**Hand-over after the visit to the dam inspection company**

They inspect dams and reservoirs for water authorities and build most of their field equipment themselves. They want us to design and make a small inspection ROV, five a year. It is a premium tool: getting it back matters more than price, but they will compare offers.

What they need:

- Fresh water to 100 m, IP68. Dry housings are proved at 15 bar.
- Live video to a pilot up to 800 m away.
- Hold its place in a 0.4 m/s current from ahead or abeam.
- Half an hour at a full load of 1300 W, then ready for the next dive within 15 minutes on a dam crest without mains. Their field electrics run at 25.9 V nominal; this must too.
- At most 1.2 m long, 650 mm wide and 700 mm high over everything, for their van, and 60 kg.
- Carried by hand, or lifted at one point by a 10 mm shackle: 1000 N with the crane's jerk.
- Room for 3 kg of their instruments, 60 N with the jerk, without upsetting the trim.
- It also carries their water-quality probe, 48 mm across, 250 mm long, 0.85 kg.
- The camera looks 40° up and down.
- It reports depth, heading, height above the bottom and position. Surfaced far off, it must be located and seen at night.
- If power fails, it comes up by itself.
- A deckhand can cut all thrust on the vehicle, whatever the software does.
- A 12 mm rod must not reach a turning blade.
- Their technician must reach fuses and seals on deck without unplugging anything.

We are a small special-machinery firm with machining, sheet metal, welding, printing and assembly. Outside we have foundries, moulders, extruders, coaters, board makers and the usual catalogues.

**Design reasoning**

**The current decides the tether**

I start with the 0.4 m/s current. Taking the frame's full outline at 900 x 560 x 440 mm and a drag coefficient of 1.2, the side drag is 0.5 x 1000 x 1.2 x 0.396 m² x 0.4² = 38 N, and 24 N from ahead. The tether adds to that. If power comes down 800 m of copper, I need high voltage, a converter and a cable about 10 mm across. With 100 m of it hanging in the current, it drags 96 N, more than the vehicle itself. A 2.5 mm cable with one optical fibre drags 24 N. So the energy travels on board, and only light goes through the tether.

The sideways case is then 62 N, or 31 N on average for each of two thrusters. I plan on 42 N each ahead and 34 N in reverse, both estimates until a pull test.

**Six equal thrusters, square to the frame**

Four thrusters at 45° would give 96 to 119 N, depending on how many run in reverse. I don't need that, and they want angled seats and oblique openings for their jets. Two for surge, two for sway and two for heave bolt to flat faces. The sway pair stands 693 mm apart at one height, so it can also turn the vehicle: 34 N x 0.693 m = 24 N m.

A flooded motor needs no shaft seal, but reservoir silt would run through its 0.4 mm air gap. I keep the motor dry, with its controller in the same can, so each cable carries only supply and CAN. The motor gives 0.4 N m at 4200 rpm, 176 W, without gearing. A 78 mm propeller of 60 mm pitch runs in an 80 mm duct.

Two pressure seals stand in tandem on the shaft. At 100 m the rear 608 bearing takes 42 N of thrust, 50 N of water pressure on the 8 mm shaft and 53 N of spring, 145 N together. In reverse the spring's 53 N still exceeds the 34 N of pull, so the shaft stays seated.

Heads, cans and tails are turned from 6061-T6 and hard anodised. Propellers, nozzles and guards are printed in PA12, since 30 thrusters a year don't pay for a mould. I make the can 48 mm across, like the customer's probe, so one milled acetal clamp holds either.

**Battery in the bow, electronics behind it**

Seven 30 Ah pouch cells give 25.9 V and 777 Wh. The stack is 155 x 215 x 91 mm. A dry tube round it would need a 180 mm bore, and a dry flat box would need very thick walls. I put the cells in a PVC case filled with oil, with a rubber membrane under the lid, so depth doesn't load the walls. The case is 218 x 265 x 133 mm and slides in from the bow with 1.5 mm of play a side. Four lock screws hold it, and one plug connects it.

The computer, main fuses and contactor go into an aluminium tube, 160 mm outside and 148 mm in the bore. At the O-ring seats, the thinnest sealed section, 15 bar gives 2 x 1.5 x 80² / (80² − 75²) = 25 MPa. The bow cap, with every plug and the electronics tray, stays fixed in the vehicle. Four M4 screws and four slackened saddle bolts free the tube, which draws off aft.

Each side has a junction box feeding three thrusters and a lamp driver. Its 4 mm lid spans 34 mm and sees about 0.75 x 1.5 x (34/4)² = 81 MPa at proof, well within 6061-T6.

**Frame, lift and trim**

A welded tube frame needs a jig and straightening, and most of its weight must be floated. Two routed HDPE plates, 15 mm thick, weigh slightly less than water and serve as walls, skids and handles. Sawn 20 x 20 slot profiles join them. Pins beside the end screws stop the profiles turning.

The lifting pin stands in a well in the float. A 12 mm aluminium cross spreads the load to two rails, and these to two cross beams. Of 1000 N, the mid beam takes 674 N, or 337 N an end. At its largest holes the bending stress is 337 N x 121 mm / 695 mm³ = 59 MPa. The cross sees about 85 MPa at the root of its arms and 95 MPa across its pin hole. Its 6061-T6 yields at 240 MPa, the profiles' 6063-T6 at 170 MPa.

The float is routed PVC foam in two bonded layers. Three steel plates on the stern sill weigh 29 N in water. A 3 kg steel payload weighs 26 N and takes their place. A fourth plate, under the hull, would balance 45 mm more foam across the stern: 9.6 N x 115 mm of weight against 3.8 N x 295 mm of lift, 1.1 N m each. It would leave only 4 N of lift, so I do without both and have 10 N. A short rail to port carries instruments that weigh little in water.

**Camera, dial and fibre**

A micro servo with 0.18 N m tilts a 4 g camera behind an acrylic dome; the camera's own weight needs under 0.001 N m. A clear dome on the float holds the satellite antenna and a red beacon. A finger dial on top moves a magnet over a reed switch in the contactor's coil circuit, so it cuts all thrusters without software.

The fibre leaves through a bell mouth that keeps a 25 mm bend radius from straight up to dead astern. With a pull from abeam only 5 mm is left, the least this fibre allows. A larger bell would not fit the slim spout. That leaves no margin in a current from abeam, so it stays open: spout and bell must grow together.

**Putting it together**

Thrusters, camera, battery and boxes are built on the bench, where the boxes are also vacuum-tested. The cross members go onto the starboard plate, then the battery cage, bow cap, lifting gear, instruments and battery. The port plate closes the frame. Heave thrusters, cables and float follow, and the hull tube goes on last from astern. Seals, bearings, motors, cells, connectors, lamps and sensors are bought.

**Against the brief**

- Depth and proof: the stresses above are low; IP68 and 15 bar are to be tested on every housing.
- Video over 800 m: fibre link chosen; to be tested on the full length.
- Current: 48 N needed ahead and 62 N abeam with 100 m of tether in the current, 68 N available in the weaker direction of each. Abeam that is under a tenth in hand, on estimated thrust, and 125 m of tether use it up. I ask the buyer how much lies in the current with the pilot 800 m off; more needs stronger thrusters. The tether pulls at the stern, so the surge pair must help to hold the heading; to be tested.
- Endurance: half an hour takes 650 of 777 Wh, with new cells run down to 16 %. That is the whole reserve for ageing, so cells that hold less than 650 Wh are due for change. Cold water and a draw of 50 A take capacity too, so this isn't shown until the cells' data for both are in.
- 25.9 V: met.
- Turnaround in 15 minutes: a charged spare battery, four screws and one plug; to be tested.
- Size: met, 1000 x 560 x 595 mm with the tether hose.
- Mass: met at 51.0 kg with oil and cables, though above my first estimate of 45 kg.
- Lift and shackle: met by calculation; the eye is 10.5 mm.
- Carrying by hand: met with four people, 13 kg at each handle slot. For two, 25.5 kg each is heavy, so they draw the battery first and take a side each, since its weight hangs at the bow handles: without its 6 kg of cells, at most 23 kg each is left.
- Payload: met at the stern for 3 kg of steel; 60 N put about 60 x 530 / 4 / 695 = 11 MPa on the sill. Bulkier instruments weigh less in water, so some of the plates stay on with them. Anything taller than 33 mm there must come off before the hull opens.
- Probe: met, in its own clamp.
- Camera: met, 45° each way. At full upward tilt the bow rod enters the picture about 30° above its middle.
- Depth, heading, height, position: a sensor for each is aboard; to be tested.
- Locating at the surface: the 10 N of lift raises 1.0 litre out of the water. Dome, modem head and hose take up about 0.34 litres above the float, so the antenna clears still water and the float's top lies awash. Waves will wash over it; to be tested. Missed with a dead battery or a broken fibre: beacon and receiver run off the main battery, and the position leaves only by fibre. A radio transmitter and a light that carries far, on their own battery, must be added.
- Coming up by itself: 10 N of lift near the surface, 2 % of the weight; to be tested at 100 m. Mud, or a litre of foam lost to pressure or soaking, uses it up, so trim is checked before each job. Mud gathers during the dive, so no ballast hangs under the hull, where a steel plate with its foam would leave 4 N. The heave thrusters hold the 10 N down with 5 N each.
- Hand stop: met, a quarter turn.
- Blade guard: met as drawn, by 1.75 mm. Eight spokes would let an 11.4 mm rod through the outlet guard, only 0.6 mm short of the limit. Between ten, 9.3 mm passes, so the widest gap is the one outside the guard's ring, (78 − 57.5) / 2 = 10.25 mm. To be tested on the printed guards, whose spokes can give. The two spokes more stand in a jet of 3 m/s and cost each thruster about 1 N, which the 42 N ahead and 34 N in reverse allow for.
- Access on deck: met for the hull's fuses and seals. Missed for the thrusters' fuses: they sit in the junction boxes, whose lids face the battery tray, so a box must be unbolted first. The battery's own fuse is sealed in its case. Before release, each box must unbolt from outside, come out through the side plate's window and turn over with every plug in, on longer cables tied clear of the thrusters; to be tested. How the nuts are held in the tray's wall, how long each cable must be and where its loop lies are still to be worked out, and the model doesn't have them yet. The battery's seal is missed too, since it is reached only unplugged. I ask the buyer whether the spare battery will do when a battery's fuse blows or its seal leaks. The seals of thrusters and camera still need a worked-out way to open with their plugs in.
- Price: not costed.

The battery's membrane is the seal I trust least. It starts with 25 % squeeze and loses part of it as the PVC creeps, so it and the lid are replaced at service.

design.py (build123d, millimetres) builds the pieces and their assembly, and ends with product, the parts list, where each made piece names the folder of its shop programs. Its other words: bodies: what moves as one, the first standing still; joins: how the copies of a body hold; joints: a tree, each at 0 in the pose drawn; stops: copies that meet at the end of a range; followers: pushed along until they touch; cables: drawn only; order: each copy with the way it comes from, and how far; show: about six seconds of the product at work; yearly: how many are made in a year; spec: the ratings, loads, sizes and flows of such a product; drives: what moves each axis; tools: tool points with their payload; balances: it walks, flies, swims or balances. Part 1 of 5:

FILE: design.py
"""Open-frame inspection ROV: battery on board, fibre tether, six thrusters. The bow points to -x, port is -y."""

import functools
import math

from build123d import *


UP, DOWN, AFT, FORE, STARBOARD, PORT = (0, 0, 1), (0, 0, -1), (1, 0, 0), (-1, 0, 0), (0, 1, 0), (0, -1, 0)
SIDES = (-1, 1)
ON_BASE, HANGING = (Align.CENTER, Align.CENTER, Align.MIN), (Align.CENTER, Align.CENTER, Align.MAX)
PITCH = {2: 0.4, 3: 0.5, 4: 0.7, 5: 0.8, 6: 1, 10: 1.5}
CLEARANCE = {2: 2.4, 3: 3.4, 4: 4.5, 5: 5.5, 6: 6.6, 10: 11}
SINK = {3: 6.8, 4: 9.1, 5: 11.3, 6: 13.5}  # countersinks for ISO 10642
ANODISE, HARD_ANODISE = 0.02, 0.04  # half of a coat grows outward, so it changes a diameter by its thickness; fits are drawn as turned, with room for it

# Frame
LENGTH, WIDTH, HEIGHT = 900, 560, 440
PLATE_T, PLATE_EDGE, PLATE_CLIP, PLATE_CORNER = 15, 4, 38, 12
INSIDE = WIDTH / 2 - PLATE_T
SPAN = 2 * INSIDE
HANDLES = [(-352, -250), (224, 344)]
HANDLE_Z = (359, 413)
WINDOWS = [(-219, -63, 290, 411), (30, 178, 290, 411), (-310, -33, 196, 276), (119, 340, 196, 276),
           (-310, -165, 23, 183), (-136, 86, 23, 183), (114, 426, 23, 183)]  # x from, x to, z from, z to
BOW_WINDOW = [(-433, 36), (-339, 86), (-339, 296), (-433, 346)]
WINDOW_R = 18
ROD_D, ROD_X, ROD_Z = 25, 408, 426
PROFILE, PROFILE_CORE, PROFILE_CORNER = 20, 4.2, 1  # 20 x 20 aluminium profile, slot 5
SLOT = [(2.6, 0), (2.6, 1.8), (5.5, 1.8), (5.5, 3.4), (2.6, 6.3)]  # half width, depth
SLOT_LIP = SLOT[1][1]
HALF = PROFILE / 2
BOW_SILL, STERN_SILL, BATTERY_BEAM, MID_BEAM = (-425, 15), (400, 15), (-148, 138), (103, 258)  # x, z
LAMP_BEAM, SWITCH_BEAM, STERN_RAIL = (-378, 337), (-250, 337), (440, 230)
BEAM_X, BEAM_Z, BEAM_T, BEAM_H, BEAM_SCREW_Z = 365, 202, 20, 55, (214, 245)  # the stern beam
CLOCK_PIN, CLOCK_HOLE, CLOCK_R = (5, 16), 4.9, 8  # a pin beside each end screw keeps profiles and stern rod from turning
BARREL_D, BARREL_HOLE, BARREL_L, BEAM_BARREL_AT = 10, 10.2, {5: 12, 6: 20}, 11  # cross dowels give HDPE its threads
INSERT_HOLE, INSERT_L = 5.6, 6  # heat-set insert M4, 6.3 over its knurl
PAYLOAD_RAIL_X, PAYLOAD_RAIL_Y, PAYLOAD_RAIL_Z = 192, -232, BEAM_Z + HALF
GUSSET, GUSSET_T, GUSSET_SCREW = 28, 3, 18  # corner bracket of the payload rail
RAIL_Y = 144  # battery rails and lifting rails, so that one drilled beam serves for both
SHEET_T, SHEET_R = 3, 3
SQUEEZE = 0.85  # flat rubber sits at this share of its thickness
WASHERS = {10: (10.5, 20, 2)}  # bore, outside, thickness
LARGE_WASHERS = {5: (5.3, 15, 1), 6: (6.4, 18, 1.6)}
CLIP_LEGS, CLIP_R, CLIP_SCREW = 1.6, 5.8, 12  # P-clip for a thruster's cable
THRUSTER_CABLE_D, FEED_CABLE_D, BATTERY_CORE_D = 7, 10, 7.5  # 2 x 1.5 mm2 and CAN; 2 x 4 mm2, CAN and a leak probe's pair; one core of 10 mm2
TIE_X, TIE_W, TIE_T, TIE_RISE, LAMP_CABLE_D = (-105, -65, -25), 3.6, 1.2, 6, 5  # the lamps' cables lie along the lifting rails
PAYLOAD_TIE_X, PAYLOAD_PLUG = 285, (386, -242, 187)

# Float
CENTRE_X = -12  # of well, lifting pin and heave thrusters
FLOAT_TOP, FLOAT_SEAM, FLOAT_BOTTOM = 435, 399, 352
FLOAT_BOW, FLOAT_STERN, FLOAT_Y = -393, 390, INSIDE - 1
FLOAT_CORNER = 5.5
WELL, POCKET_D, NOTCH_Y, NOTCH_X = 200, 100, 220, 205
RECESS_X, RECESS_W = (-350, -210), 60
BOW_SCALLOP_X, BOW_SCALLOP_R = -415, 35
STERN_NOTCH_X, STERN_NOTCH_W, STERN_NOTCH_R = 360, 128, 14
LOWER_BOW, LOWER_NOTCH_X = -384, (-258, 165)
STERN_ROOM_X, STERN_ROOM_W = 175, 355  # the lower layer is cut back here for level trim
CHANNEL_W, CAMERA_ROOF_W, CAMERA_ROOF_Z, CAMERA_ROOF_X = 104, 76, 417, -340  # room for the camera
FIBRE_ROOM_X, FIBRE_ROOM_W, FIBRE_ROOM_Z = 330, 24, 408  # room for the tether's bend
PEG_D, PEG_X, PEG_Z = 35, 224, 416
PEG_PIN_D, PEG_PIN_L, PEG_BORE = 19.8, 35, 20

# Lifting gear
CROSS_REACH, CROSS_W, CROSS_T, CROSS_ROOT_R = RAIL_Y, 22, 12, 14
LIFT_RAIL_Z, LIFT_RAIL_X = SWITCH_BEAM[1] - PROFILE, (SWITCH_BEAM[0] - HALF, CENTRE_X + CROSS_REACH + 12)
PIN_D, PIN_H = 18, 92
PIN_EYE, PIN_STUD, PIN_RELIEF = 10.5, 27, (8, 3)
SPACER_D, SPACER_L = 16, LIFT_RAIL_Z - MID_BEAM[1] - PROFILE

# Trim cups
CUP_X, CUP_Y, CUP_TOP, CUP_D, CUP_H, CUP_BORE, CUP_FLOOR = (-370, 365), 238, 425, 50, 57, 36, 3
CUP_SCREW_X, CUP_SCREW_Z = 8, (-41, -7)
CAP_T, CAP_PAD_D, CAP_PAD_X, CAP_DISH, CAP_ARC = 8, 15, 13.5, (9, 4.5), (68, 130)  # a pad's dish: radius and depth
CAP_LEG, CAP_BARB, CAP_PLAY, CAP_ARM, CAP_ARM_T, CAP_SLIT = 16, 0.8, 0.4, 16, 1.6, 1.2
SLUG_D, SLUG_H = 35, CUP_H - CUP_FLOOR - CAP_LEG - 0.5

# Thruster: z runs along the shaft from the guard's face, the mounting pad faces +x
CAN_D, PAD_X, NOZZLE_D, DUCT_D, PROPELLER_D = 48, 50, 96, 80, 78
GUARD_T, GUARD_HUB_D, GUARD_RING_D, GUARD_BAR, GUARD_SPOKES, GUARD_SCREW_R = 4, 26, 54, 3.5, 10, 44.4
INLET_Z, NOSE_Z, SHOULDER_Z, CAN_Z, TAIL_T = -46, -38, -50, (-160, -62), 10  # the steps between nozzle and can
NOSE_D, HUB_SCREW_R, HUB_SEAT_Z, ARM_T, STEADY_Z = 28, 19, -46, 4, -36
SEAT_D, SPIGOT_L, SPIGOT_PLAY, RADIAL_SCREW, GROOVE_AT, GROOVE_W, GROOVE_DEEP = 42, 14, 0.06, 3.5, 8, 2.7, 1.6  # seat and play as coated
MOUTH = (0.5, 5.7, 1.5)  # rise, length and ramp of a housing's wide mouth
INLET_RING = (30, 32.5, -45, -39)  # radii and heights of the finger guard in the inlet
JOURNAL_D, LAND_D = 8.005, 7.95  # 8 k5 in the bearings; the seal's land is 7.99 with its hard chrome
SHAFT_D, SHAFT_COLLAR_D, ROTOR_SEAT_D, SHAFT_TOP, DRIVE_PIN_Z = 8, 11.5, 10, -3, -31
PROPELLER_SEAT_D, LAND_RAMP_Z, THREAD_RELIEF = 7, (-34.5, -37), (3.8, 1.6)
BEARING_SEAT_D = 22.02  # 22 H7
BEARING_D, BEARING_W, FRONT_BEARING_Z, REAR_BEARING_Z = 22, 7, -63, -126  # 608
SEAL_W, SEAL_Z = 7, -52.5  # two seals in tandem, with grease between their lips
STATOR_D, STATOR_BORE, STATOR_Z, WINDING, AIR_GAP, STATOR_GLUE = 40, 25.5, (-113, -81), 3.6, 0.4, 0.04
SHIELD_Z, SHIELD_T, SHIELD_SKIRT_D, SHIELD_HOLE_R, WAVE_T = -119, 11, 38, 15, 1.6
ESC_D, ESC_GAP, ESC_FLAT, PHASE_D, PHASE_ANGLES = 36, 4, 10.5, 2, (60, 90, 120)
PHASE_SOCKET = (-10.5, 10.5), (4, 8), 7.5  # on the controller's tail face: x, y and height
PROPELLER_HUB_D, PROPELLER_Z, PROPELLER_PITCH, BLADES = 22, (-34, -13), 60, 3
NUT_D, NUT_TOP, NUT_PIN_R = 16, -1, 5.3
BLADE = [(9, 20, 3), (18, 27, 2.6), (28, 32, 2), (35, 29, 1.7), (40, 20, 1.5)]  # radius, chord, thickness
CLAMP_L, CLAMP_D, CLAMP_PAD_W, CLAMP_GAP, CLAMP_EAR, CLAMP_EAR_X, CLAMP_SCREW_X = 30, 60, 40, 5, 10, -44, -36
PAD_ALONG, PAD_ACROSS, PAD_TAP = 10, 12, 16
HEAVE_Y, HEAVE_Z, HEAVE_CLAMP = INSIDE - PAD_X, 425, -133
SURGE_Y, SURGE_CLAMP = 180, -85
SWAY_X, SWAY_Y, SWAY_CLAMP = -388, 95, -130
STERN_SWAY_Y = INSIDE - 5  # its jet leaves through the starboard plate's long slot
THRUSTER_NM, THRUSTER_PEAK_NM, THRUSTER_RPM = 0.4, 1.1, 4200  # 42 N of thrust with the jet leaving through the guard, about 34 N in reverse
THRUSTER_MOST_AMPS = 10  # the most that a controller takes from the supply

# Battery and its cage
BATTERY_L, CASE_H, CASE_R, CASE_CHAMFER, BATTERY_PLAY = 218, 121, 6, 2, 3
CASE_WALL, CASE_FLOOR, CASE_POCKET_R, MEMBRANE_T, LID_T, LID_ROOM = 18, 7, 20, 2, 12, 5
REBATE_W, REBATE_DEEP, MEMBRANE_PLAY = 4.5, 1.5, 0.8  # the lid seats on the case and squeezes the membrane by 25 %
LID_SCREW_INSET, LID_SCREW_PITCH, LID_SCREW_COUNTS = 8.5, 35, (5, 7)  # along a side and an end; they hold the lid on its seal up to the relief valve's pressure
GRIP, GRIP_Z = (130, 25, 13), 75  # a finger recess in each side: length, height, depth
BATTERY_X, BATTERY_Z = -443 + BATTERY_L / 2, BOW_SILL[1] + HALF
CELL, CELLS, BATTERY_VOLTS = (155, 215, 13), 7, 25.9
SWELL_ROOM, CELL_PAD_T = 15, 18  # the stack grows 2 % on charge and 8 % in life, 9.1 in all, and leaves the pad a third of its thickness
BMS, BMS_BOARD_T, BMS_Y = (70, 120, 12), 3, 30  # it stands against the case's aft wall
CHEEK_Y, CHEEK_PLAY = 95, 0.3
STRAP_T, STRAP_Y = 2.5, (10, 30)  # insulated flat copper braid, 16 mm2, 12 wide
LOCK_Z, LOCK_HOLE, BATTERY_PORT, FILL_PORT = (55, 115), (5.5, 8), (-72, 45), (72, 90)
RAIL_Z, RAIL_X = BATTERY_BEAM[1] + PROFILE, (BOW_SILL[0] - HALF, BATTERY_BEAM[0] + HALF)
SWAY_Z = RAIL_Z + HALF + PLATE_T + PAD_X  # of both sway thrusters, so that turning on the spot doesn't heel the vehicle
POST_L, BATTERY_W = RAIL_Z - HALF - BATTERY_Z, 2 * (RAIL_Y - HALF) - BATTERY_PLAY  # the battery slides in between the posts
TRAY_X, TRAY_Y, TRAY_TONGUE, TRAY_SCREW_X = (-414, -162), RAIL_Y + HALF + SHEET_T, 19, (-400, -312, -148)
TRAY_WINDOWS, TRAY_WINDOW = (-365, -280), (60, 220, 15)
TRAY_EDGE = 0.3  # outline and windows are brushed to this break, since hands and leads pass them
TRAY_STOP_X, TRAY_STOP_W, TRAY_STOP_H = BATTERY_X + BATTERY_L / 2, 120, 20  # a tab bent up behind the battery
TRAY_FLOOR_X, TRAY_REACH_H = TRAY_STOP_X - SHEET_R, 70  # aft of the floor the walls leave a hand room to reach the battery's plug
DECK_X, DECK_L, DECK_SCREW_X = -376, 72, (-398, -354)

# Pressure hull, all of it. Bow cap, tray and plugs stay in the vehicle, on two stays from the battery beam.
# With four screws out and the saddles slack, the tube and its blind stern cap draw off aft, between stern rail and weights.
HULL_D, HULL_BORE, HULL_SEAT_D, HULL_L, HULL_Z = 160, 148, 150, 360, BATTERY_BEAM[1]
FLANGE_T, PLUG_L, RECESS_D, CAP_PLATE_T, HULL_PLAY = 12, 32, 120, 16, 0.1
HULL_SCREW_AT, HULL_GROOVES, HULL_GROOVE_W, HULL_GROOVE_D = 7, (13, 22), 3.9, 145.4
HULL_MOUTH, PRY_GROOVE = (0.8, 9.8, 2.7), (2.5, 2)  # depth and width of the groove in which two blades lever a cap off
HULL_CHAMFER = 0.5  # on both rims of the tube, which is drawn off by hand and slides through the saddles
HULL_STERN, ARCH_R = BEAM_X + 3, HULL_D / 2 + 2  # the tube passes under an arch in the stern beam
HULL_BOW = HULL_STERN - HULL_L
STAY_Y, STAY_FLATS, STAY_STUD_L, STAY_X = 68, 14, 20, (BATTERY_BEAM[0] + HALF, HULL_BOW - FLANGE_T)
POWER_ROW = -40
SIGNAL_PORTS = {"camera": (26, 42), "switch": (0, 42), "modem": (-26, 42), "antenna": (39, 16), "probe": (-13, 16), "altimeter": (-39, 16), "payload": (-20, -11)}  # y, z from the axis
FEED_PORT_Y, DEPTH_PORT, FIBRE_PORT, VENT_PORT_Z = 32, (20, -11), (13, 16), -22
ANODE_AT, ANODE_D, ANODE_T = (42, -30), 40, 12
SADDLE_T, SADDLE_W, SADDLE_H, SADDLE_EAR_H, SADDLE_BACK_W = 20, 216, MID_BEAM[1] - HALF - HULL_Z, 26, 120
SADDLE_BOLT_Y, SADDLE_SCREW_Y, SADDLE_GAP, SADDLE_BARREL_AT = 98, 45, 2, 12
STERN_SADDLE_X, STERN_SCREW_Y, STERN_SCREW_Z = BEAM_X - (BEAM_T + SADDLE_T) / 2, 24, HULL_Z + SADDLE_H - SADDLE_BARREL_AT
BOARD_TRAY_L, BOARD_TRAY_W, BOARD_TRAY_T, BOARD_TRAY_LIP, BOARD_TRAY_SCREW = 290, 138, 4, 23, (62, -16)
BOARD_TRAY_X = HULL_BOW + PLUG_L
BOARD_TRAY_WINDOWS, BOARD_TRAY_WINDOW_R = [(25, 16, 84), (144, 18, 84), (262, 16, 84)], 5  # x, length, width
RING_X, RING_D, RING_BORE, RING_SCREW, RING_LUG_T = (272, 280), HULL_BORE - 0.6, 128, (285, 56), 3  # carries the tray's far end in the tube
LEAK_PROBE, LEAK_Z = (10, 5, 8), -71  # half a millimetre off the bottom of the bore
UNIT_EAR, UNIT_EAR_T = 9, 2.5
UNITS = {"Computer": (203, 0, 1, (90, 72, 22)), "Inertial unit": (280, 0, 1, (16, 30, 12)), "Main fuse": (75, -38, -1, (50, 20, 24)),
         "Contactor": (75, 22, -1, (44, 36, 40)), "DC converter": (183, -30, -1, (48, 36, 18)), "Fibre converter": (215, 32, -1, (66, 38, 20))}  # x, y, side of the tray, size
BOARD_X, BOARD_L, BOARD_W, BOARD_T, BOARD_INSET, STANDOFF_L, STANDOFF_D = 83, 96, 110, 1.6, 4.5, 10, 4.2
BOARD_PLUGS = {"switch": (-41, 30), "depth": (-41, 12), "leak": (-41, -4), "port bus": (-41, -20), "starboard bus": (-41, -36),
               "supply": (40, -36), "coil": (40, 34), "computer": (40, 0), "camera": (0, 48), "beacon": (20, 48)}

# Junction boxes and connectors
BOX_X, BOX_Z, BOX_L, BOX_H, BOX_DEEP, BOX_PORTS, BOX_PITCH = -226, 145, 134, 56, 23, 5, 25
BOX_POCKET, BOX_FRONT, BOX_POCKET_R, BOX_LID_T, BOX_EAR, BOX_EAR_X = (122, 34), 7, 5, 4, 16, 40
BOX_LAND, BOX_GROOVE_DEEP, BOX_CORD, BOX_SCREW_INSET = 1.5, 1.5, 2, 3.5  # the lid seats on the metal and squeezes an O-ring inside the screws by 25 %
BOX_PROBE_X = -12.5  # a leak probe lies on the lower wall
BOX_LEDGE, BOX_LEDGE_H, BUS_BOARD_L, BUS_BOARD_W, BUS_SCREW_Y = 7.5, 8, 116, 32, 12
FEED_WIRES, OUTLET_WIRES = (3.75, 12, 3), (2.15, 6, 0)  # hole, pitch and middle on the board
CAN_PADS_Y, CAN_PADS_PITCH, LAMP_OUTLET = -11, 4.2, 1
SOCKET_HEX, SLEEVE_D, SLEEVE_L, BOOT_L = 3, 17, 20, 23
BLANKING_CAP = (-279, -238, 116)
FEED_SIZE, POWER_SIZE, FIBRE_SIZE = 1.2, 1.5, 0.85  # girth of these connectors against the others
PENETRATOR_D, PENETRATOR_H, PENETRATOR_BOOT = 16, 10, 18

# Camera: z looks ahead from the centre of the dome, x is the tilt axis
CAMERA_X, CAMERA_Z, CAMERA_D, CAMERA_BORE, CAMERA_TUBE_L, CAMERA_FLANGE_T = -398, 381.5, 62, 54, 40, 6
PORT_R, PORT_WALL, PORT_FLANGE_D, PORT_FLANGE_T = 29, 3, 62.6, 3
BEZEL_D, BEZEL_THREAD, BEZEL_BORE, BEZEL_Z, CAMERA_COLLAR_Z = 68, (64, 1), 62.9, (-10, 2.5), -10.5
CAMERA_SOCKET_X, CAMERA_SCREW, CHASSIS_SCREW = 14, (-14, 12), (-4, 17)
CAMERA_BRACKET_W, CAMERA_BRACKET_H, CAMERA_BRACKET_SCREW_Y, CAMERA_BRACKET_TOE = 100, 52, 42, 8
SERVO, SERVO_AXIS, SERVO_UP, SERVO_EARS, SERVO_EAR_T, SERVO_HOLES = (22.8, 12.2, 22.7), 6.1, 6.8, 32.3, 2.5, (-19.2, 8.6)
SERVO_COLLAR, SPLINE_D, SPLINE_TOP = 10.8, 4.8, 13.8
CRADLE_R, CRADLE_T, MODULE, TILT = 13, 2, (14, 14, 5), 45
LAMP_D, LAMP_L, LAMP_WINDOW_D, LAMP_Y = 50, 27, 44, 86

# Power switch, modem, dome, tether
DIAL_X, DIAL_D, DIAL_T, FINGER_D, FINGER_DEEP, FINGER_Y = -318, 44, 12, 17, 8, 11
SWITCH_TOP, SWITCH_X, SWITCH_W, SWITCH_T, LED_AT = 426, (-30, 60), 58, 26, (-21, -19)
SWITCH_SCREWS = [(-23, 22.5), (30, 22.5), (30, -22.5)]
STEM_D, STOP_R, MAGNET_R, DIAL_TURN = 8, 15, 14, 90
DETENT_R, DETENT_ANGLE, DIMPLE_D, PLUNGER_SUNK = 15, 315, 2, 0.1  # a ball plunger clicks into a dimple at off and at on
PLUNGER_D, PLUNGER_L, PLUNGER_BALL, PLUNGER_STROKE = 4, 9, 2.5, 0.8
MODEM_X, MODEM_TOP, MODEM_H, MODEM_D, MODEM_HEAD_D, MODEM_HEAD_H = -239, 460, 79, 56, 44, 25
MODEM_RING_SCREWS, MODEM_RING_R = 12, 25.4
MODEM_SCREW_Y, MODEM_TAP, MODEM_CABLE_X, PEDESTAL_T, PEDESTAL_SHELF_T, PEDESTAL_FOOT, PEDESTAL_SCREW_Y = 14, 12, 18, 5, 7, 7, 38
DOME_X, DOME_WALL = 200, 3
DOME = [(0, -79, 50, 26), (19, -67, 46, 26), (37, -53, 41, 26), (54, -38, 34, 24.5), (67, -25, 26, 20), (75, -15, 18, 13.5), (80, -6, 9, 6.5), (81.3, -1, 4, 2)]  # z, x from, x to, half width
MAST_D, MAST_HOLE_D, MAST_BORE, MAST_H, MAST_FOOT, BEACON_AT = 14, 14.5, 8, 50, 12, (-17.5, 34)
TETHER_W, TETHER_X, TETHER_BASE, TETHER_LEDGE, TETHER_LIP = 124, (-44, 28), -26, -14, 6  # from the stern rod's axis
TETHER_SCREW_Y, KNOB_X, KNOB_Y = 48, -31, 30
SPOUT_AT, SPOUT_ANGLE, SPOUT_L, BARB_PITCH, BARBS = (14, -14), 47, 45, 6, 3
HOSE_D, HOSE_BORE, HOSE_AT, HOSE_STRAIGHT, HOSE_R, HOSE_TURN, FIBRE_D = 28, 24, 24, 30, 330, 28, 2.5
SPOUT_D, BARB_D = HOSE_BORE + 0.6, HOSE_BORE + 1.6  # they stretch the hose
BAR, PAD_T = (16, 80, 6), 2
FIBRE_SLIT, SLIT_END, FIBRE_BEND, ANCHOR, ANCHOR_PROUD = 3, -8, 25, (8, 14), 0.3  # the anchor is potted onto the tether's aramid
SPOUT_BORE, BELL_ANGLE, LIP_BEND = 4, SPOUT_ANGLE, 5  # the bell keeps FIBRE_BEND from straight up to dead astern; its lip keeps the least bend of G.657.B3 fibre out to abeam

# Instruments on the port side
ALTIMETER_X, ALTIMETER_Y, ALTIMETER_Z, ALTIMETER_D, ALTIMETER_L = -344, -191, 52, 46, 104
BAND_Z, BAND_W, BAND_T = (92, 132), 8, 0.7
CRADLE_BLOCK_W, CRADLE_FLOOR, CRADLE_SCREW_Z, BRIDGE_W, BRIDGE_T = 30, 5, (105, 119), 18, 4
DRIVERS, DRIVER, DRIVER_FINS = [(70, 152), (154, 196)], (64, 80, 26), 9  # x, z; length, height, depth
DRIVER_SCREW, DRIVER_TAIL, DRIVER_FLANGE_Y, DRIVER_FLANGE_SCREW_Y = 30, 16, -190, (-216, -200)
DRIVER_HOLE_D, DRIVER_SLOT_W = 12, 8  # the leads are laid in through slots
PROBE_X, PROBE_L, PROBE_Y = 172, 215, -232
WEIGHT, STERN_WEIGHTS, STERN_WEIGHT_Y = (85, 170, 10), 3, 20  # the payload takes the place of this stern stack


# ---------------------------------------------------------------- features used throughout

def at(origin, z=UP, x=None):
    return Location(Plane(origin=origin, x_dir=x, z_dir=z))


def polar(radius, angle, z=0.0):
    return (radius * math.cos(math.radians(angle)), radius * math.sin(math.radians(angle)), z)


def plain(mouth, along, d, depth, **more):
    return {"at": tuple(mouth), "along": tuple(along), "d": d, "depth": depth, **more}


def clear(mouth, along, size, depth, sunk=False):
    """Clearance hole for a metric screw."""
    return plain(mouth, along, CLEARANCE[size], depth, **({"countersink": SINK[size]} if sunk else {}))


def tapped(mouth, along, size, depth, pitch=None, through=False):
    """Tapped hole; a blind one is drilled three pitches deeper."""
    step = pitch or PITCH[size]
    return plain(mouth, along, round(size - step, 1), depth + (0 if through else 3 * step), tap=size, tap_depth=depth, **({"pitch": pitch} if pitch else {}))


def insert_hole(mouth, along):
    return plain(mouth, along, INSERT_HOLE, INSERT_L + 1)


def radial(kind, diameter, z, size, depth, count=3, start=0):
    return [kind(polar(diameter / 2, a, z), polar(-1, a), size, depth) for a in range(start, start + 360, 360 // count)]


def drill(holes):
    """Cuts a table of holes into the part being built."""
    mouths, depths = [], []
    for hole in holes:
        mouth = Plane(hole["at"], z_dir=hole["along"])
        depths.append(Solid.make_cylinder(hole.get("ream", hole["d"]) / 2, hole["depth"], mouth))
        if "tap" in hole:
            mouths.append(Solid.make_cylinder(hole["tap"] / 2, hole["tap_depth"], mouth))
        if "countersink" in hole:
            mouths.append(Solid.make_cone(hole["countersink"] / 2, hole["d"] / 2, (hole["countersink"] - hole["d"]) / 2, mouth))
    for cutters in filter(None, (depths, mouths)):
        add(cutters, mode=Mode.SUBTRACT)


def turned(*points):
    """Revolves an outline of (radius, z) about z into the part being built."""
    with BuildSketch(Plane.XZ, mode=Mode.PRIVATE) as outline:
        Polygon(*points, align=None)
    revolve(outline.sketch, Axis.Z)


def groove(root_d, z, width):
    """An outside groove from z upward."""
    with BuildSketch(Plane.XY.offset(z), mode=Mode.PRIVATE) as ring:
        Circle(root_d / 2 + 5)
        Circle(root_d / 2, mode=Mode.SUBTRACT)
    extrude(ring.sketch, width, dir=UP, mode=Mode.SUBTRACT)


def wide_mouth(seat, z, way, step=MOUTH):
    """A seal bore from its end inward: wider where the screws pierce it, so that the O-ring passes their holes untouched, then a ramp."""
    rise, length, ramp = step
    return [(seat + rise + 0.3, z), (seat + rise, z + way * 0.3), (seat + rise, z + way * length), (seat, z + way * (length + ramp))]


def collar_d(seat_d, step=MOUTH):
    return seat_d + 2 * step[0] - 0.2


def plug_collar(seat_d, plug_d, z, way, step=MOUTH):
    """The step on a plug that fills that mouth and takes the screws."""
    r, length = collar_d(seat_d, step) / 2, step[1]
    return [(r, z), (r, z + way * (length - 0.5)), (plug_d / 2, z + way * (length + 0.5))]


def block(xs, ys, zs, mode=Mode.ADD):
    with Locations([(sum(xs) / 2, sum(ys) / 2, sum(zs) / 2)]):
        Box(abs(xs[1] - xs[0]), abs(ys[1] - ys[0]), abs(zs[1] - zs[0]), mode=mode)


def disc(d, zs, centre=(0, 0), mode=Mode.ADD):
    with Locations([(*centre, min(zs))]):
        Cylinder(d / 2, abs(zs[1] - zs[0]), align=ON_BASE, mode=mode)


def area(xs, ys, radius=0, mode=Mode.ADD):
    with Locations([(sum(xs) / 2, sum(ys) / 2)]):
        if radius:
            RectangleRounded(abs(xs[1] - xs[0]), abs(ys[1] - ys[0]), radius, mode=mode)
        else:
            Rectangle(abs(xs[1] - xs[0]), abs(ys[1] - ys[0]), mode=mode)


def hexagon(flats, zs, mode=Mode.ADD):
    with BuildSketch(Plane.XY.offset(min(zs)), mode=Mode.PRIVATE) as section:
        RegularPolygon(flats / 2, 6, major_radius=False)
    extrude(section.sketch, abs(zs[1] - zs[0]), dir=UP, mode=mode)


def inside_corners(sketch):
    """The sharp corners of a sketch that a round cutter can't reach."""
    face, found = sketch.faces()[0], []
    for corner in sketch.vertices():
        inside = sum(face.is_inside(Vector(corner) + Vector(polar(0.5, a))) for a in range(7, 367, 30))
        if inside > 7:
            found.append(corner)
    return found


# ---------------------------------------------------------------- frame

CROSS_MEMBERS = [BOW_SILL, STERN_SILL, BATTERY_BEAM, MID_BEAM, LAMP_BEAM, SWITCH_BEAM, STERN_RAIL]
PEGS = [(CENTRE_X + s * PEG_X, PEG_Z) for s in SIDES]
RODS = [(s * ROD_X, ROD_Z) for s in SIDES]
BEAM_ENDS = [(BEAM_X, z) for z in BEAM_SCREW_Z]
HEAVE_SCREWS = [(CENTRE_X, HEAVE_Z + HEAVE_CLAMP + s * PAD_ALONG) for s in SIDES]
STEADY_SCREW = (CENTRE_X, HEAVE_Z + STEADY_Z)
CUP_SCREWS = [(x + s * CUP_SCREW_X, CUP_TOP + z) for x in CUP_X for s in SIDES for z in CUP_SCREW_Z]
CLOCK_PINS = ([(x, z + CLOCK_R) if (x, z) == BATTERY_BEAM else (x - math.copysign(CLOCK_R, x), z) for x, z in CROSS_MEMBERS]  # each stands in one of the profile's slots
              + [(ROD_X, ROD_Z - CLOCK_R)])
PLATE_SCREWS = {6: RODS + PEGS, 5: CROSS_MEMBERS + BEAM_ENDS + HEAVE_SCREWS, 4: CUP_SCREWS + [STEADY_SCREW]}


def plate_holes(hand):
    return [clear((x, z, hand * PLATE_T), (0, 0, -hand), size, PLATE_T, sunk=True) for size, places in PLATE_SCREWS.items() for x, z in places]


def clock_holes(hand):
    return [plain((x, z, 0), (0, 0, hand), CLOCK_HOLE, CLOCK_PIN[1] / 2) for x, z in CLOCK_PINS]


@functools.cache
def make_port_side_plate():
    end = LENGTH / 2
    with BuildPart() as plate:
        with BuildSketch() as side:
            Polygon((-end, 0), (end, 0), (end, HEIGHT - PLATE_CLIP), (end - PLATE_CLIP, HEIGHT), (PLATE_CLIP - end, HEIGHT), (-end, HEIGHT - PLATE_CLIP), align=None)
            fillet(side.vertices(), PLATE_CORNER)
            Polygon(*BOW_WINDOW, align=None, mode=Mode.SUBTRACT)
            fillet(side.faces()[0].inner_wires()[0].vertices(), WINDOW_R)
            for x0, x1, z0, z1 in WINDOWS:
                area((x0, x1), (z0, z1), WINDOW_R, Mode.SUBTRACT)
            for xs in HANDLES:
                with Locations((sum(xs) / 2, sum(HANDLE_Z) / 2)):
                    SlotOverall(xs[1] - xs[0], HANDLE_Z[1] - HANDLE_Z[0], mode=Mode.SUBTRACT)
        extrude(amount=PLATE_T)
        levels = plate.edges().group_by(Axis.Z)
        fillet(levels[0] + levels[-1], PLATE_EDGE)
        drill(plate_holes(1) + clock_holes(1))
    return plate.part


def make_starboard_side_plate():
    with BuildPart() as plate:
        add(make_port_side_plate())
        mirror(about=Plane.XY, mode=Mode.REPLACE)
    return plate.part


def end_taps(length, size, depth):
    return [tapped((0, s * length / 2, 0), (0, -s, 0), size, depth) for s in SIDES]


BOW_ROD_HOLES = end_taps(SPAN, 6, 18)
STERN_ROD_HOLES = (BOW_ROD_HOLES + [tapped((0, s * TETHER_SCREW_Y, -ROD_D / 2), UP, 5, 14) for s in SIDES]
                   + [plain((0, s * INSIDE, -CLOCK_R), (0, -s, 0), CLOCK_PIN[0] + 0.1, CLOCK_PIN[1] / 2 + 1) for s in SIDES])


def rod(holes):
    with BuildPart() as bar:
        Cylinder(ROD_D / 2, SPAN, rotation=(90, 0, 0))
        drill(holes)
    return bar.part


def make_bow_rod():
    return rod(BOW_ROD_HOLES)


def make_stern_rod():
    return rod(STERN_ROD_HOLES)


def profile_outline():
    side = [(PROFILE_CORNER - HALF, HALF), *[(-w, HALF - d) for w, d in SLOT], *[(w, HALF - d) for w, d in SLOT[::-1]], (HALF - PROFILE_CORNER, HALF)]
    points = []
    for _ in range(4):
        points += side
        side = [(v, -u) for u, v in side]
    return points[::-1]


def upright(places, size=5):
    return [clear((0, y, HALF), DOWN, size, PROFILE) for y in places]


def level(places):
    return [clear((HALF, y, 0), FORE, 5, PROFILE) for y in places]


RAIL_L, LIFT_RAIL_L, PAYLOAD_RAIL_L = RAIL_X[1] - RAIL_X[0], LIFT_RAIL_X[1] - LIFT_RAIL_X[0], BEAM_X - BEAM_T / 2 - PAYLOAD_RAIL_X
SPAN_TAPS = end_taps(SPAN, 5, 18)
PROFILES = {  # length and holes; each lies along y about its middle
    "Stern rail": (SPAN, SPAN_TAPS),
    "Cross beam": (SPAN, SPAN_TAPS + upright([-RAIL_Y, RAIL_Y])),  # bow sill and switch beam
    "Battery beam": (SPAN, SPAN_TAPS + upright([-RAIL_Y, RAIL_Y]) + level([-STAY_Y, STAY_Y])),
    "Stern sill": (SPAN, SPAN_TAPS),
    "Lamp beam": (SPAN, SPAN_TAPS + level([-LAMP_Y, LAMP_Y])),
    "Mid beam": (SPAN, SPAN_TAPS + upright([-CROSS_REACH, CROSS_REACH]) + upright([-SADDLE_SCREW_Y, SADDLE_SCREW_Y], 6)),
    "Battery rail": (RAIL_L, upright([x - sum(RAIL_X) / 2 for x in (BOW_SILL[0], BATTERY_BEAM[0])])),
    "Battery post": (POST_L, end_taps(POST_L, 5, 14) + level([z - BATTERY_Z - POST_L / 2 for z in LOCK_Z])),
    "Lifting rail": (LIFT_RAIL_L, upright([x - sum(LIFT_RAIL_X) / 2 for x in (SWITCH_BEAM[0], CENTRE_X - CROSS_REACH, MID_BEAM[0], CENTRE_X + CROSS_REACH)])),
    "Payload rail": (PAYLOAD_RAIL_L, end_taps(PAYLOAD_RAIL_L, 5, 18)[1:]),
}


def profile(name):
    length, holes = PROFILES[name]
    with BuildPart() as bar:
        with BuildSketch(Plane.XZ):
            Polygon(*profile_outline(), align=None)
            Circle(PROFILE_CORE / 2, mode=Mode.SUBTRACT)
        extrude(amount=length / 2, both=True)
        drill(holes)
    return bar.part


def make_stern_rail():
    return profile("Stern rail")


def make_cross_beam():
    return profile("Cross beam")


def make_battery_beam():
    return profile("Battery beam")


def make_stern_sill():
    return profile("Stern sill")


def make_lamp_beam():
    return profile("Lamp beam")


def make_mid_beam():
    return profile("Mid beam")


def make_battery_rail():
    return profile("Battery rail")


def make_battery_post():
    return profile("Battery post")


def make_lifting_rail():
    return profile("Lifting rail")


def make_payload_rail():
    return profile("Payload rail")


# The stern beam lies flat: x runs across the vehicle, y up from its lower edge, z aft.
SURGE_SCREW_Y = [s * SURGE_Y + t * PAD_ACROSS for s in SIDES for t in SIDES]
PROBE_SCREW_Y = [PROBE_Y + s * PAD_ACROSS for s in SIDES]
GUSSET_AT = (BEAM_X - BEAM_T / 2, PAYLOAD_RAIL_Y, PAYLOAD_RAIL_Z + HALF)
GUSSET_BOLT_Z = GUSSET_AT[2] + GUSSET_SCREW
SWAY_SCREW_Y = [STERN_SWAY_Y + SWAY_CLAMP + s * PAD_ALONG for s in SIDES]
BEAM_BOLTS = [*[(s * STERN_SCREW_Y, STERN_SCREW_Z) for s in SIDES], *[(y, SWAY_Z) for y in SWAY_SCREW_Y], (PAYLOAD_RAIL_Y, PAYLOAD_RAIL_Z), (PAYLOAD_RAIL_Y, GUSSET_BOLT_Z)]
BEAM_BARRELS = [(s * (INSIDE - BEAM_BARREL_AT), z - BEAM_Z) for s in SIDES for z in BEAM_SCREW_Z]
BEAM_FACE_HOLES = ([clear((y, z - BEAM_Z, BEAM_T), DOWN, 5, BEAM_T) for y, z in BEAM_BOLTS]
                   + [plain((*p, BEAM_T), DOWN, BARREL_HOLE, (BEAM_T + BARREL_L[5]) / 2) for p in BEAM_BARRELS])
BEAM_EDGE_HOLES = ([clear((s * INSIDE, z - BEAM_Z, BEAM_T / 2), (-s, 0, 0), 5, BEAM_BARREL_AT) for s in SIDES for z in BEAM_SCREW_Z]
                   + [clear((y, BEAM_H, BEAM_T / 2), PORT, 5, BEAM_H) for y in SURGE_SCREW_Y + PROBE_SCREW_Y])


def make_stern_beam():
    with BuildPart() as beam:
        block((-INSIDE, INSIDE), (0, BEAM_H), (0, BEAM_T))
        disc(2 * ARCH_R, (0, BEAM_T), (0, HULL_Z - BEAM_Z), Mode.SUBTRACT)
        drill(BEAM_FACE_HOLES + BEAM_EDGE_HOLES)
    return beam.part


DECK_HOLES = ([clear((x - DECK_X, s * RAIL_Y, PLATE_T), DOWN, 5, PLATE_T) for x in DECK_SCREW_X for s in SIDES]
              + [clear((SWAY_X - DECK_X + s * PAD_ACROSS, SWAY_Y + SWAY_CLAMP, PLATE_T), DOWN, 5, PLATE_T) for s in SIDES])


def make_bow_deck():
    with BuildPart() as deck:
        with BuildSketch():
            RectangleRounded(DECK_L, 2 * RAIL_Y + PROFILE, 6)
        extrude(amount=PLATE_T)
        drill(DECK_HOLES)
    return deck.part


# ---------------------------------------------------------------- float and lifting gear

def float_outline(bow, notches, stern_notch, stern_width, bow_room):
    """Plan of a layer of the float; the pegs' notches start at the two x of notches."""
    with BuildSketch(mode=Mode.PRIVATE) as plan:
        area((bow, FLOAT_STERN), (-FLOAT_Y, FLOAT_Y))
        for s in SIDES:
            for notch, end, cup in zip(notches, (-LENGTH / 2, LENGTH / 2), CUP_X):
                area((notch, end), (s * NOTCH_Y, s * WIDTH), mode=Mode.SUBTRACT)
                with Locations(((cup + end) / 2, s * CUP_Y)):
                    SlotCenterToCenter(abs(end - cup), CUP_D + 12, mode=Mode.SUBTRACT)
            with Locations((CENTRE_X, s * (HEAVE_Y + POCKET_D / 2))):
                SlotCenterToCenter(POCKET_D, POCKET_D, rotation=90, mode=Mode.SUBTRACT)
        with Locations((CENTRE_X, 0)):
            Rectangle(WELL, WELL, mode=Mode.SUBTRACT)
        area((stern_notch, LENGTH / 2), (-stern_width / 2, stern_width / 2), STERN_NOTCH_R, Mode.SUBTRACT)
        if bow_room:
            area((-LENGTH / 2, RECESS_X[1]), (-CHANNEL_W / 2, CHANNEL_W / 2), mode=Mode.SUBTRACT)
        else:
            area(RECESS_X, (-RECESS_W / 2, RECESS_W / 2), mode=Mode.SUBTRACT)
            with Locations((BOW_SCALLOP_X, 0)):
                Circle(BOW_SCALLOP_R, mode=Mode.SUBTRACT)
        fillet(inside_corners(plan), FLOAT_CORNER)
        with Locations((DOME_X, 0)):
            Circle(MAST_HOLE_D / 2, mode=Mode.SUBTRACT)
    return plan.sketch


PEG_BORES = [plain((x, s * NOTCH_Y, z - FLOAT_SEAM), (0, -s, 0), PEG_BORE, PEG_PIN_L + 1) for x, z in PEGS for s in SIDES]


def make_upper_float():
    with BuildPart() as layer:
        extrude(float_outline(FLOAT_BOW, [CENTRE_X + s * NOTCH_X for s in SIDES], STERN_NOTCH_X, STERN_NOTCH_W, False), FLOAT_TOP - FLOAT_SEAM, dir=UP)
        with BuildSketch():
            area((-LENGTH / 2, CAMERA_ROOF_X), (-CAMERA_ROOF_W / 2, CAMERA_ROOF_W / 2), FLOAT_CORNER)
        extrude(amount=CAMERA_ROOF_Z - FLOAT_SEAM, mode=Mode.SUBTRACT)
        with BuildSketch():
            area((FIBRE_ROOM_X, LENGTH / 2), (-FIBRE_ROOM_W / 2, FIBRE_ROOM_W / 2), FLOAT_CORNER)
        extrude(amount=FIBRE_ROOM_Z - FLOAT_SEAM, mode=Mode.SUBTRACT)
        drill(PEG_BORES)
    return layer.part


def make_lower_float():
    with BuildPart() as layer:
        extrude(float_outline(LOWER_BOW, LOWER_NOTCH_X, STERN_ROOM_X, STERN_ROOM_W, True), FLOAT_SEAM - FLOAT_BOTTOM, dir=UP)
    return layer.part


PEG_L = INSIDE - NOTCH_Y
PEG_HOLES = [tapped((0, 0, PEG_L), DOWN, 6, 22)]


def make_float_peg():
    with BuildPart() as peg:
        disc(PEG_D - 1, (0, PEG_L))
        disc(PEG_PIN_D, (-PEG_PIN_L, 0))
        chamfer(peg.edges().sort_by(Axis.Z)[0], 1)
        drill(PEG_HOLES)
    return peg.part


CROSS_FEET = [(s * CROSS_REACH, t * CROSS_REACH) for s in SIDES for t in SIDES]
CROSS_HOLES = [clear((*foot, CROSS_T), DOWN, 5, CROSS_T) for foot in CROSS_FEET] + [clear((0, 0, CROSS_T), DOWN, 10, CROSS_T)]


def make_lifting_cross():
    with BuildPart() as cross:
        with BuildSketch() as plan:
            for angle in (45, -45):
                SlotCenterToCenter(2 * math.sqrt(2) * CROSS_REACH, CROSS_W, rotation=angle)
            fillet(inside_corners(plan), CROSS_ROOT_R)
        extrude(amount=CROSS_T)
        drill(CROSS_HOLES)
    return cross.part


PIN_HOLES = [plain((0, PIN_D / 2, PIN_H - 12), PORT, PIN_EYE, PIN_D)]  # for a 10 mm shackle, 20 between its cheeks


def make_lifting_pin():
    r = PIN_D / 2
    with BuildPart() as pin:
        turned((0, -PIN_STUD), (4, -PIN_STUD), (5, 1 - PIN_STUD), (5, 0), (r, 0), (r, PIN_H - 2), (r - 2, PIN_H), (0, PIN_H))
        groove(PIN_RELIEF[0], -PIN_RELIEF[1], PIN_RELIEF[1])
        drill(PIN_HOLES)
    return pin.part


def make_rail_spacer():
    with BuildPart() as spacer:
        disc(SPACER_D, (0, SPACER_L))
        disc(CLEARANCE[5], (0, SPACER_L), mode=Mode.SUBTRACT)
    return spacer.part


CUP_HOLES = [insert_hole((s * CUP_SCREW_X, INSIDE - CUP_Y, z), PORT) for s in SIDES for z in CUP_SCREW_Z]
CATCH_Z = 5 - CAP_LEG


def make_trim_cup():
    with BuildPart() as cup:
        disc(CUP_D, (-CUP_H, 0))
        block((-CUP_SCREW_X - 6, CUP_SCREW_X + 6), (0, INSIDE - CUP_Y), (-CUP_H, 0))
        disc(CUP_BORE, (CUP_FLOOR - CUP_H, 0), mode=Mode.SUBTRACT)
        chamfer([e for e in cup.edges().group_by(Axis.Z)[-1].filter_by(GeomType.CIRCLE) if e.radius < CUP_D / 2 - 1], 1)
        block((-CUP_D, CUP_D), (-4.5, 4.5), (CATCH_Z - 6, CATCH_Z), Mode.SUBTRACT)  # windows for the cap's barbs
        disc(8, (-CUP_H, 0), mode=Mode.SUBTRACT)  # drain
        drill(CUP_HOLES)
    return cup.part


def make_trim_cap():
    """A fingertip in the dish of each round pad pinches it inward, which frees the barbs."""
    r = CUP_BORE / 2
    with BuildPart() as cap:
        disc(CUP_D, (0, CAP_T))
        fillet(cap.edges().sort_by(Axis.Z)[-1], 1.5)
        with BuildSketch() as slots:
            with Locations(*[(s * CAP_PAD_X, 0) for s in SIDES]):
                Circle(CAP_PAD_D / 2 + 2.5)
            Circle(CUP_D / 2 - 3, mode=Mode.INTERSECT)
            for s in SIDES:
                area([s * CAP_PAD_X + t * (CAP_ARM_T / 2 + CAP_SLIT) for t in SIDES], (0, s * CAP_ARM))
            with Locations(*[(s * CAP_PAD_X, 0) for s in SIDES]):
                Circle(CAP_PAD_D / 2 - 0.5, mode=Mode.SUBTRACT)
            for s in SIDES:  # the spring arm that carries each pad
                area([s * CAP_PAD_X + t * CAP_ARM_T / 2 for t in SIDES], (0, s * CUP_D / 2), mode=Mode.SUBTRACT)
            for turn in (0, 180):
                SlotArc(Edge.make_circle(CUP_D / 2 - 5, start_angle=CAP_ARC[0] + turn, end_angle=CAP_ARC[1] + turn), 3.5)
        extrude(amount=CAP_T, mode=Mode.SUBTRACT)
        with Locations(*[(s * (CAP_PAD_X + 1), 0, CAP_T + CAP_DISH[0] - CAP_DISH[1]) for s in SIDES]):
            Sphere(CAP_DISH[0], rotation=(0, 90, 0), mode=Mode.SUBTRACT)
        with BuildSketch(Plane.XZ):
            for s in SIDES:
                leg = [(r - 2.1, 1), (r - 2.1, -CAP_LEG), (r - 0.8, -CAP_LEG), (r + CAP_BARB, CATCH_Z - CAP_PLAY - 0.8), (r + CAP_BARB, CATCH_Z - CAP_PLAY), (r - 0.5, CATCH_Z - CAP_PLAY), (r - 0.5, 1)]
                Polygon(*[(s * x, z) for x, z in leg][::s], align=None)
        extrude(amount=3, both=True)
    return cap.part


def make_trim_slug():
    with BuildPart() as slug:
        disc(SLUG_D, (0, SLUG_H))
    return slug.part


WEIGHT_HOLES = [clear((0, s * SADDLE_SCREW_Y, WEIGHT[2]), DOWN, 5, WEIGHT[2]) for s in SIDES]


def make_trim_weight():
    with BuildPart() as weight:
        with BuildSketch():
            RectangleRounded(*WEIGHT[:2], 8)
        extrude(amount=WEIGHT[2])
        drill(WEIGHT_HOLES)
    return weight.part


# ---------------------------------------------------------------- thruster

SPIGOT_D, GROOVE_D = SEAT_D - SPIGOT_PLAY - HARD_ANODISE, SEAT_D - 2 * GROOVE_DEEP - HARD_ANODISE
CAN_SEAT_D, STATOR_SEAT_D, SEAL_SEAT_D = SEAT_D + HARD_ANODISE, STATOR_D + STATOR_GLUE + HARD_ANODISE, BEARING_SEAT_D + HARD_ANODISE
SHIELD_D = SEAT_D - SPIGOT_PLAY  # it lies in the dry and has no coat
HUB_SCREWS = [polar(HUB_SCREW_R, a)[:2] for a in range(0, 360, 90)]
GUARD_SCREWS = [polar(GUARD_SCREW_R, a)[:2] for a in range(60, 420, 120)]
HEAD_HOLES = [tapped((*p, SHOULDER_Z), DOWN, 3, 7.5) for p in HUB_SCREWS] + radial(tapped, collar_d(SEAT_D), CAN_Z[1] - RADIAL_SCREW, 3, 6.5, start=60)
CAN_HOLES = [hole for z in (CAN_Z[1] - RADIAL_SCREW, CAN_Z[0] + RADIAL_SCREW) for hole in radial(clear, CAN_D, z, 3, 4, start=60)]
TAIL_HOLES = radial(tapped, collar_d(SEAT_D), CAN_Z[0] + RADIAL_SCREW, 3, 6.5, start=60)
TAIL_PORT = tapped((0, 0, CAN_Z[0] - TAIL_T), UP, 10, TAIL_T + SPIGOT_L, pitch=1, through=True)  # M10 x 1 penetrator

SHIELD_HOLES = ([tapped((s * SHIELD_HOLE_R, 0, SHIELD_Z), DOWN, 3, SHIELD_T, through=True) for s in SIDES]
                + [plain(polar(SHIELD_HOLE_R, angle, SHIELD_Z), DOWN, 5, SHIELD_T) for angle in PHASE_ANGLES])
SHAFT_HOLES = [plain((PROPELLER_SEAT_D / 2, 0, DRIVE_PIN_Z), FORE, 1.8, PROPELLER_SEAT_D, ream=2)]
CLAMP_HOLES = ([tapped((PAD_X, y, z), FORE, 5, PAD_TAP) for y, z in ((0, PAD_ALONG), (0, -PAD_ALONG), (PAD_ACROSS, 0), (-PAD_ACROSS, 0))]
               + [clear((CLAMP_SCREW_X, CLAMP_GAP / 2 + CLAMP_EAR, 0), PORT, 5, CLAMP_EAR),
                  tapped((CLAMP_SCREW_X, -CLAMP_GAP / 2 - CLAMP_EAR, 0), STARBOARD, 5, CLAMP_EAR, through=True)])


def make_thruster_head():
    can, nose, spigot, seat, end = CAN_D / 2, NOSE_D / 2, SPIGOT_D / 2, BEARING_SEAT_D / 2, CAN_Z[1] - SPIGOT_L
    shoulder = FRONT_BEARING_Z + BEARING_W + WAVE_T
    with BuildPart() as head:
        turned((seat + 0.4, NOSE_Z), (nose - 0.5, NOSE_Z), (nose, NOSE_Z - 0.5), (nose, SHOULDER_Z), (can - 0.5, SHOULDER_Z), (can, SHOULDER_Z - 0.5), (can, CAN_Z[1]),
               *plug_collar(SEAT_D, SPIGOT_D, CAN_Z[1], -1), (spigot, end + 1.5), (spigot - 0.5, end), (seat + 1, end), (seat + 0.5, end + 0.5), (seat + 0.5, FRONT_BEARING_Z - 1), (seat, FRONT_BEARING_Z - 0.5),
               (seat, shoulder), (seat - 2, shoulder), (seat - 2, SEAL_Z), (SEAL_SEAT_D / 2, SEAL_Z), (SEAL_SEAT_D / 2, NOSE_Z - 1.2))
        groove(GROOVE_D, CAN_Z[1] - GROOVE_AT - GROOVE_W, GROOVE_W)
        drill(HEAD_HOLES)
    return head.part


def make_thruster_can():
    can, seat, stator, (tail, front) = CAN_D / 2, CAN_SEAT_D / 2, STATOR_SEAT_D / 2, CAN_Z
    with BuildPart() as tube:
        turned((can, tail), (can, front), *wide_mouth(seat, front, -1), (seat, front - SPIGOT_L - 1), (stator - 1, front - SPIGOT_L - 1), (stator - 1, STATOR_Z[1]),
               (stator, STATOR_Z[1]), (stator, SHIELD_Z + 0.5), (stator + 0.4, SHIELD_Z), (seat, SHIELD_Z), *wide_mouth(seat, tail, 1)[::-1])
        drill(CAN_HOLES)
    return tube.part


def make_end_shield():
    outer, seat, back, end = SHIELD_D / 2, BEARING_SEAT_D / 2, SHIELD_Z - SHIELD_T, CAN_Z[0] + SPIGOT_L
    with BuildPart() as shield:
        turned((seat + 0.5, SHIELD_Z), (outer - 0.5, SHIELD_Z), (outer, SHIELD_Z - 0.5), (outer, end), (SHIELD_SKIRT_D / 2, end), (SHIELD_SKIRT_D / 2, back), (seat - 3, back),
               (seat - 3, REAR_BEARING_Z), (seat, REAR_BEARING_Z), (seat, SHIELD_Z - 0.5))
        drill(SHIELD_HOLES)
    return shield.part


def make_tail_cap():
    can, spigot, tail = CAN_D / 2, SPIGOT_D / 2, CAN_Z[0]
    with BuildPart() as cap:
        turned((0, tail - TAIL_T), (can - 3, tail - TAIL_T), (can, tail - TAIL_T + 3), (can, tail), *plug_collar(SEAT_D, SPIGOT_D, tail, 1),
               (spigot, tail + SPIGOT_L - 1.5), (spigot - 0.5, tail + SPIGOT_L), (0, tail + SPIGOT_L))
        groove(GROOVE_D, tail + GROOVE_AT, GROOVE_W)
        drill(TAIL_HOLES + [TAIL_PORT])
    return cap.part


SHAFT_THREAD_Z, LAND_Z = PROPELLER_Z[1], FRONT_BEARING_Z + BEARING_W + 1  # the nut tightens on the shaft's shoulder, so the drive pin takes none of its force
LAND = [(PROPELLER_SEAT_D / 2, LAND_RAMP_Z[0]), (LAND_D / 2, LAND_RAMP_Z[1]), (LAND_D / 2, LAND_Z)]  # the pin's hole passes the seals' lips untouched, then a ramp opens them


def make_thruster_shaft():
    r, collar, seat = JOURNAL_D / 2, SHAFT_COLLAR_D / 2, ROTOR_SEAT_D / 2 - 0.015
    with BuildPart() as shaft:
        turned((0, SHAFT_TOP), (2, SHAFT_TOP), (2.5, SHAFT_TOP - 0.5), (2.5, SHAFT_THREAD_Z), (PROPELLER_SEAT_D / 2, SHAFT_THREAD_Z), *LAND, (r, LAND_Z),
               (r, FRONT_BEARING_Z), (collar, FRONT_BEARING_Z), (collar, STATOR_Z[1]), (seat, STATOR_Z[1]), (seat, SHIELD_Z + 0.5), (seat - 0.3, SHIELD_Z),
               (r, SHIELD_Z), (r, REAR_BEARING_Z + 0.5), (r - 0.5, REAR_BEARING_Z), (0, REAR_BEARING_Z))
        groove(THREAD_RELIEF[0], SHAFT_THREAD_Z, THREAD_RELIEF[1])
        drill(SHAFT_HOLES)
    return shaft.part


def make_nozzle():
    duct, rim = DUCT_D / 2, NOZZLE_D / 2
    with BuildPart() as nozzle:
        with BuildSketch(Plane.XZ):
            with BuildLine():
                Polyline((rim, INLET_Z + 4), (rim, -GUARD_T), (duct + 0.8, -GUARD_T), (duct, -16), (duct, INLET_Z + 14))
                TangentArc((duct, INLET_Z + 14), (duct + 3, INLET_Z + 2), tangent=(0, -1))
                ThreePointArc((duct + 3, INLET_Z + 2), (duct + 6, INLET_Z + 0.4), (rim, INLET_Z + 4))
            make_face()
        revolve(axis=Axis.Z)
        turned((NOSE_D / 2 + 0.7, SHOULDER_Z), (CAN_D / 2, SHOULDER_Z), (CAN_D / 2, HUB_SEAT_Z), (NOSE_D / 2 + 2.5, NOSE_Z - 0.5), (NOSE_D / 2 + 0.15, NOSE_Z - 0.5), (NOSE_D / 2 + 0.15, SHOULDER_Z + 0.6))
        for angle in range(45, 360, 90):
            for r, z in ((NOSE_D / 2 + 2, SHOULDER_Z + 5.5), (duct + 4, INLET_Z + 6)):
                with BuildSketch(Plane(polar(r, angle, z), x_dir=UP, z_dir=polar(1, angle))):
                    SlotOverall(9, ARM_T)
            loft()
        inner, outer, low, high = INLET_RING
        turned((inner, low + 1), (inner + 1, low), (outer - 1, low), (outer, low + 1), (outer, high - 2), (outer - 0.8, high), (inner + 0.8, high), (inner, high - 2))
        with Locations(at((PAD_X, 0, STEADY_Z), AFT)):
            Cylinder(6, 5, align=HANGING)
        drill([insert_hole((PAD_X, 0, STEADY_Z), FORE)] + [plain((*p, -GUARD_T), DOWN, 1.7, 9) for p in GUARD_SCREWS]
              + [clear((*p, HUB_SEAT_Z), DOWN, 3, 5) for p in HUB_SCREWS] + [plain((*p, NOSE_Z), DOWN, 6.2, NOSE_Z - HUB_SEAT_Z) for p in HUB_SCREWS])
    return nozzle.part


def make_guard():
    with BuildPart() as guard:
        with BuildSketch():
            for outer, inner in ((NOZZLE_D, DUCT_D - 2), (GUARD_RING_D + GUARD_BAR, GUARD_RING_D - GUARD_BAR)):
                Circle(outer / 2)
                Circle(inner / 2, mode=Mode.SUBTRACT)
            Circle(GUARD_HUB_D / 2)
            with PolarLocations(DUCT_D / 4 + 1, GUARD_SPOKES):
                Rectangle(DUCT_D / 2, GUARD_BAR)
            Circle(NUT_D / 2 + 1, mode=Mode.SUBTRACT)
        extrude(amount=-GUARD_T)
        turned((DUCT_D / 2 - 1, -GUARD_T), (DUCT_D / 2 - 1, -GUARD_T - 2), (DUCT_D / 2, -GUARD_T - 2), (DUCT_D / 2 + 0.5, -GUARD_T))  # pilot
        with BuildSketch():
            with PolarLocations(GUARD_SCREW_R + 3, len(GUARD_SCREWS), 60):
                SlotCenterToCenter(6, 5)
        extrude(amount=-GUARD_T / 2, mode=Mode.SUBTRACT)
        drill([clear((*p, 0), DOWN, 2, GUARD_T) for p in GUARD_SCREWS])
    return guard.part


@functools.cache
def make_right_propeller():
    middle = sum(PROPELLER_Z) / 2
    with BuildPart() as blade:
        for r, chord, thickness in BLADE:
            with BuildSketch(Plane.YZ.offset(r).shift_origin((r, 0, middle))):
                SlotOverall(chord, thickness, rotation=math.degrees(math.atan(PROPELLER_PITCH / (2 * math.pi * r))))
        loft()
        with Locations((0, 0, middle)):
            Cylinder(PROPELLER_D / 2, 40, rotation=(0, 0, 180), mode=Mode.INTERSECT)
    with BuildPart() as propeller:
        with Locations((0, 0, PROPELLER_Z[0])):
            Cone(PROPELLER_HUB_D / 2 + 3, PROPELLER_HUB_D / 2 + 1, PROPELLER_Z[1] - PROPELLER_Z[0], align=ON_BASE, rotation=(0, 0, 60))
        with PolarLocations(0, BLADES):
            add(blade.part)
        disc(PROPELLER_SEAT_D + 0.2, PROPELLER_Z, mode=Mode.SUBTRACT)
        block((-8.5, 8.5), (-1.1, 1.1), (PROPELLER_Z[0], DRIVE_PIN_Z + 1), Mode.SUBTRACT)  # slot for the drive pin
    return propeller.part


def make_left_propeller():
    with BuildPart() as propeller:
        add(make_right_propeller())
        mirror(about=Plane.XZ, mode=Mode.REPLACE)
    return propeller.part


NUT_THREAD = tapped((0, 0, NUT_TOP), DOWN, 5, NUT_TOP - PROPELLER_Z[1], through=True)
NUT_HOLES = [plain(polar(NUT_PIN_R, angle, NUT_TOP), DOWN, 2.5, 4) for angle in range(0, 360, 120)]  # for a pin spanner


def make_propeller_nut():
    with BuildPart() as nut:
        disc(NUT_D, (PROPELLER_Z[1], NUT_TOP))
        chamfer(nut.edges().filter_by(GeomType.CIRCLE), 0.5)
        drill([NUT_THREAD, *NUT_HOLES])
    return nut.part


def clamp_outline():
    with BuildSketch(mode=Mode.PRIVATE) as outline:
        Circle(CLAMP_D / 2)
        area((0, PAD_X), (-CLAMP_PAD_W / 2, CLAMP_PAD_W / 2))
        area((CLAMP_EAR_X, 0), (-CLAMP_GAP / 2 - CLAMP_EAR, CLAMP_GAP / 2 + CLAMP_EAR))
        fillet([v for v in outline.vertices() if math.isclose(Vector(v).length, CLAMP_D / 2, abs_tol=0.01)], 6)
        Circle(CAN_D / 2 + 0.03, mode=Mode.SUBTRACT)
    return outline.sketch
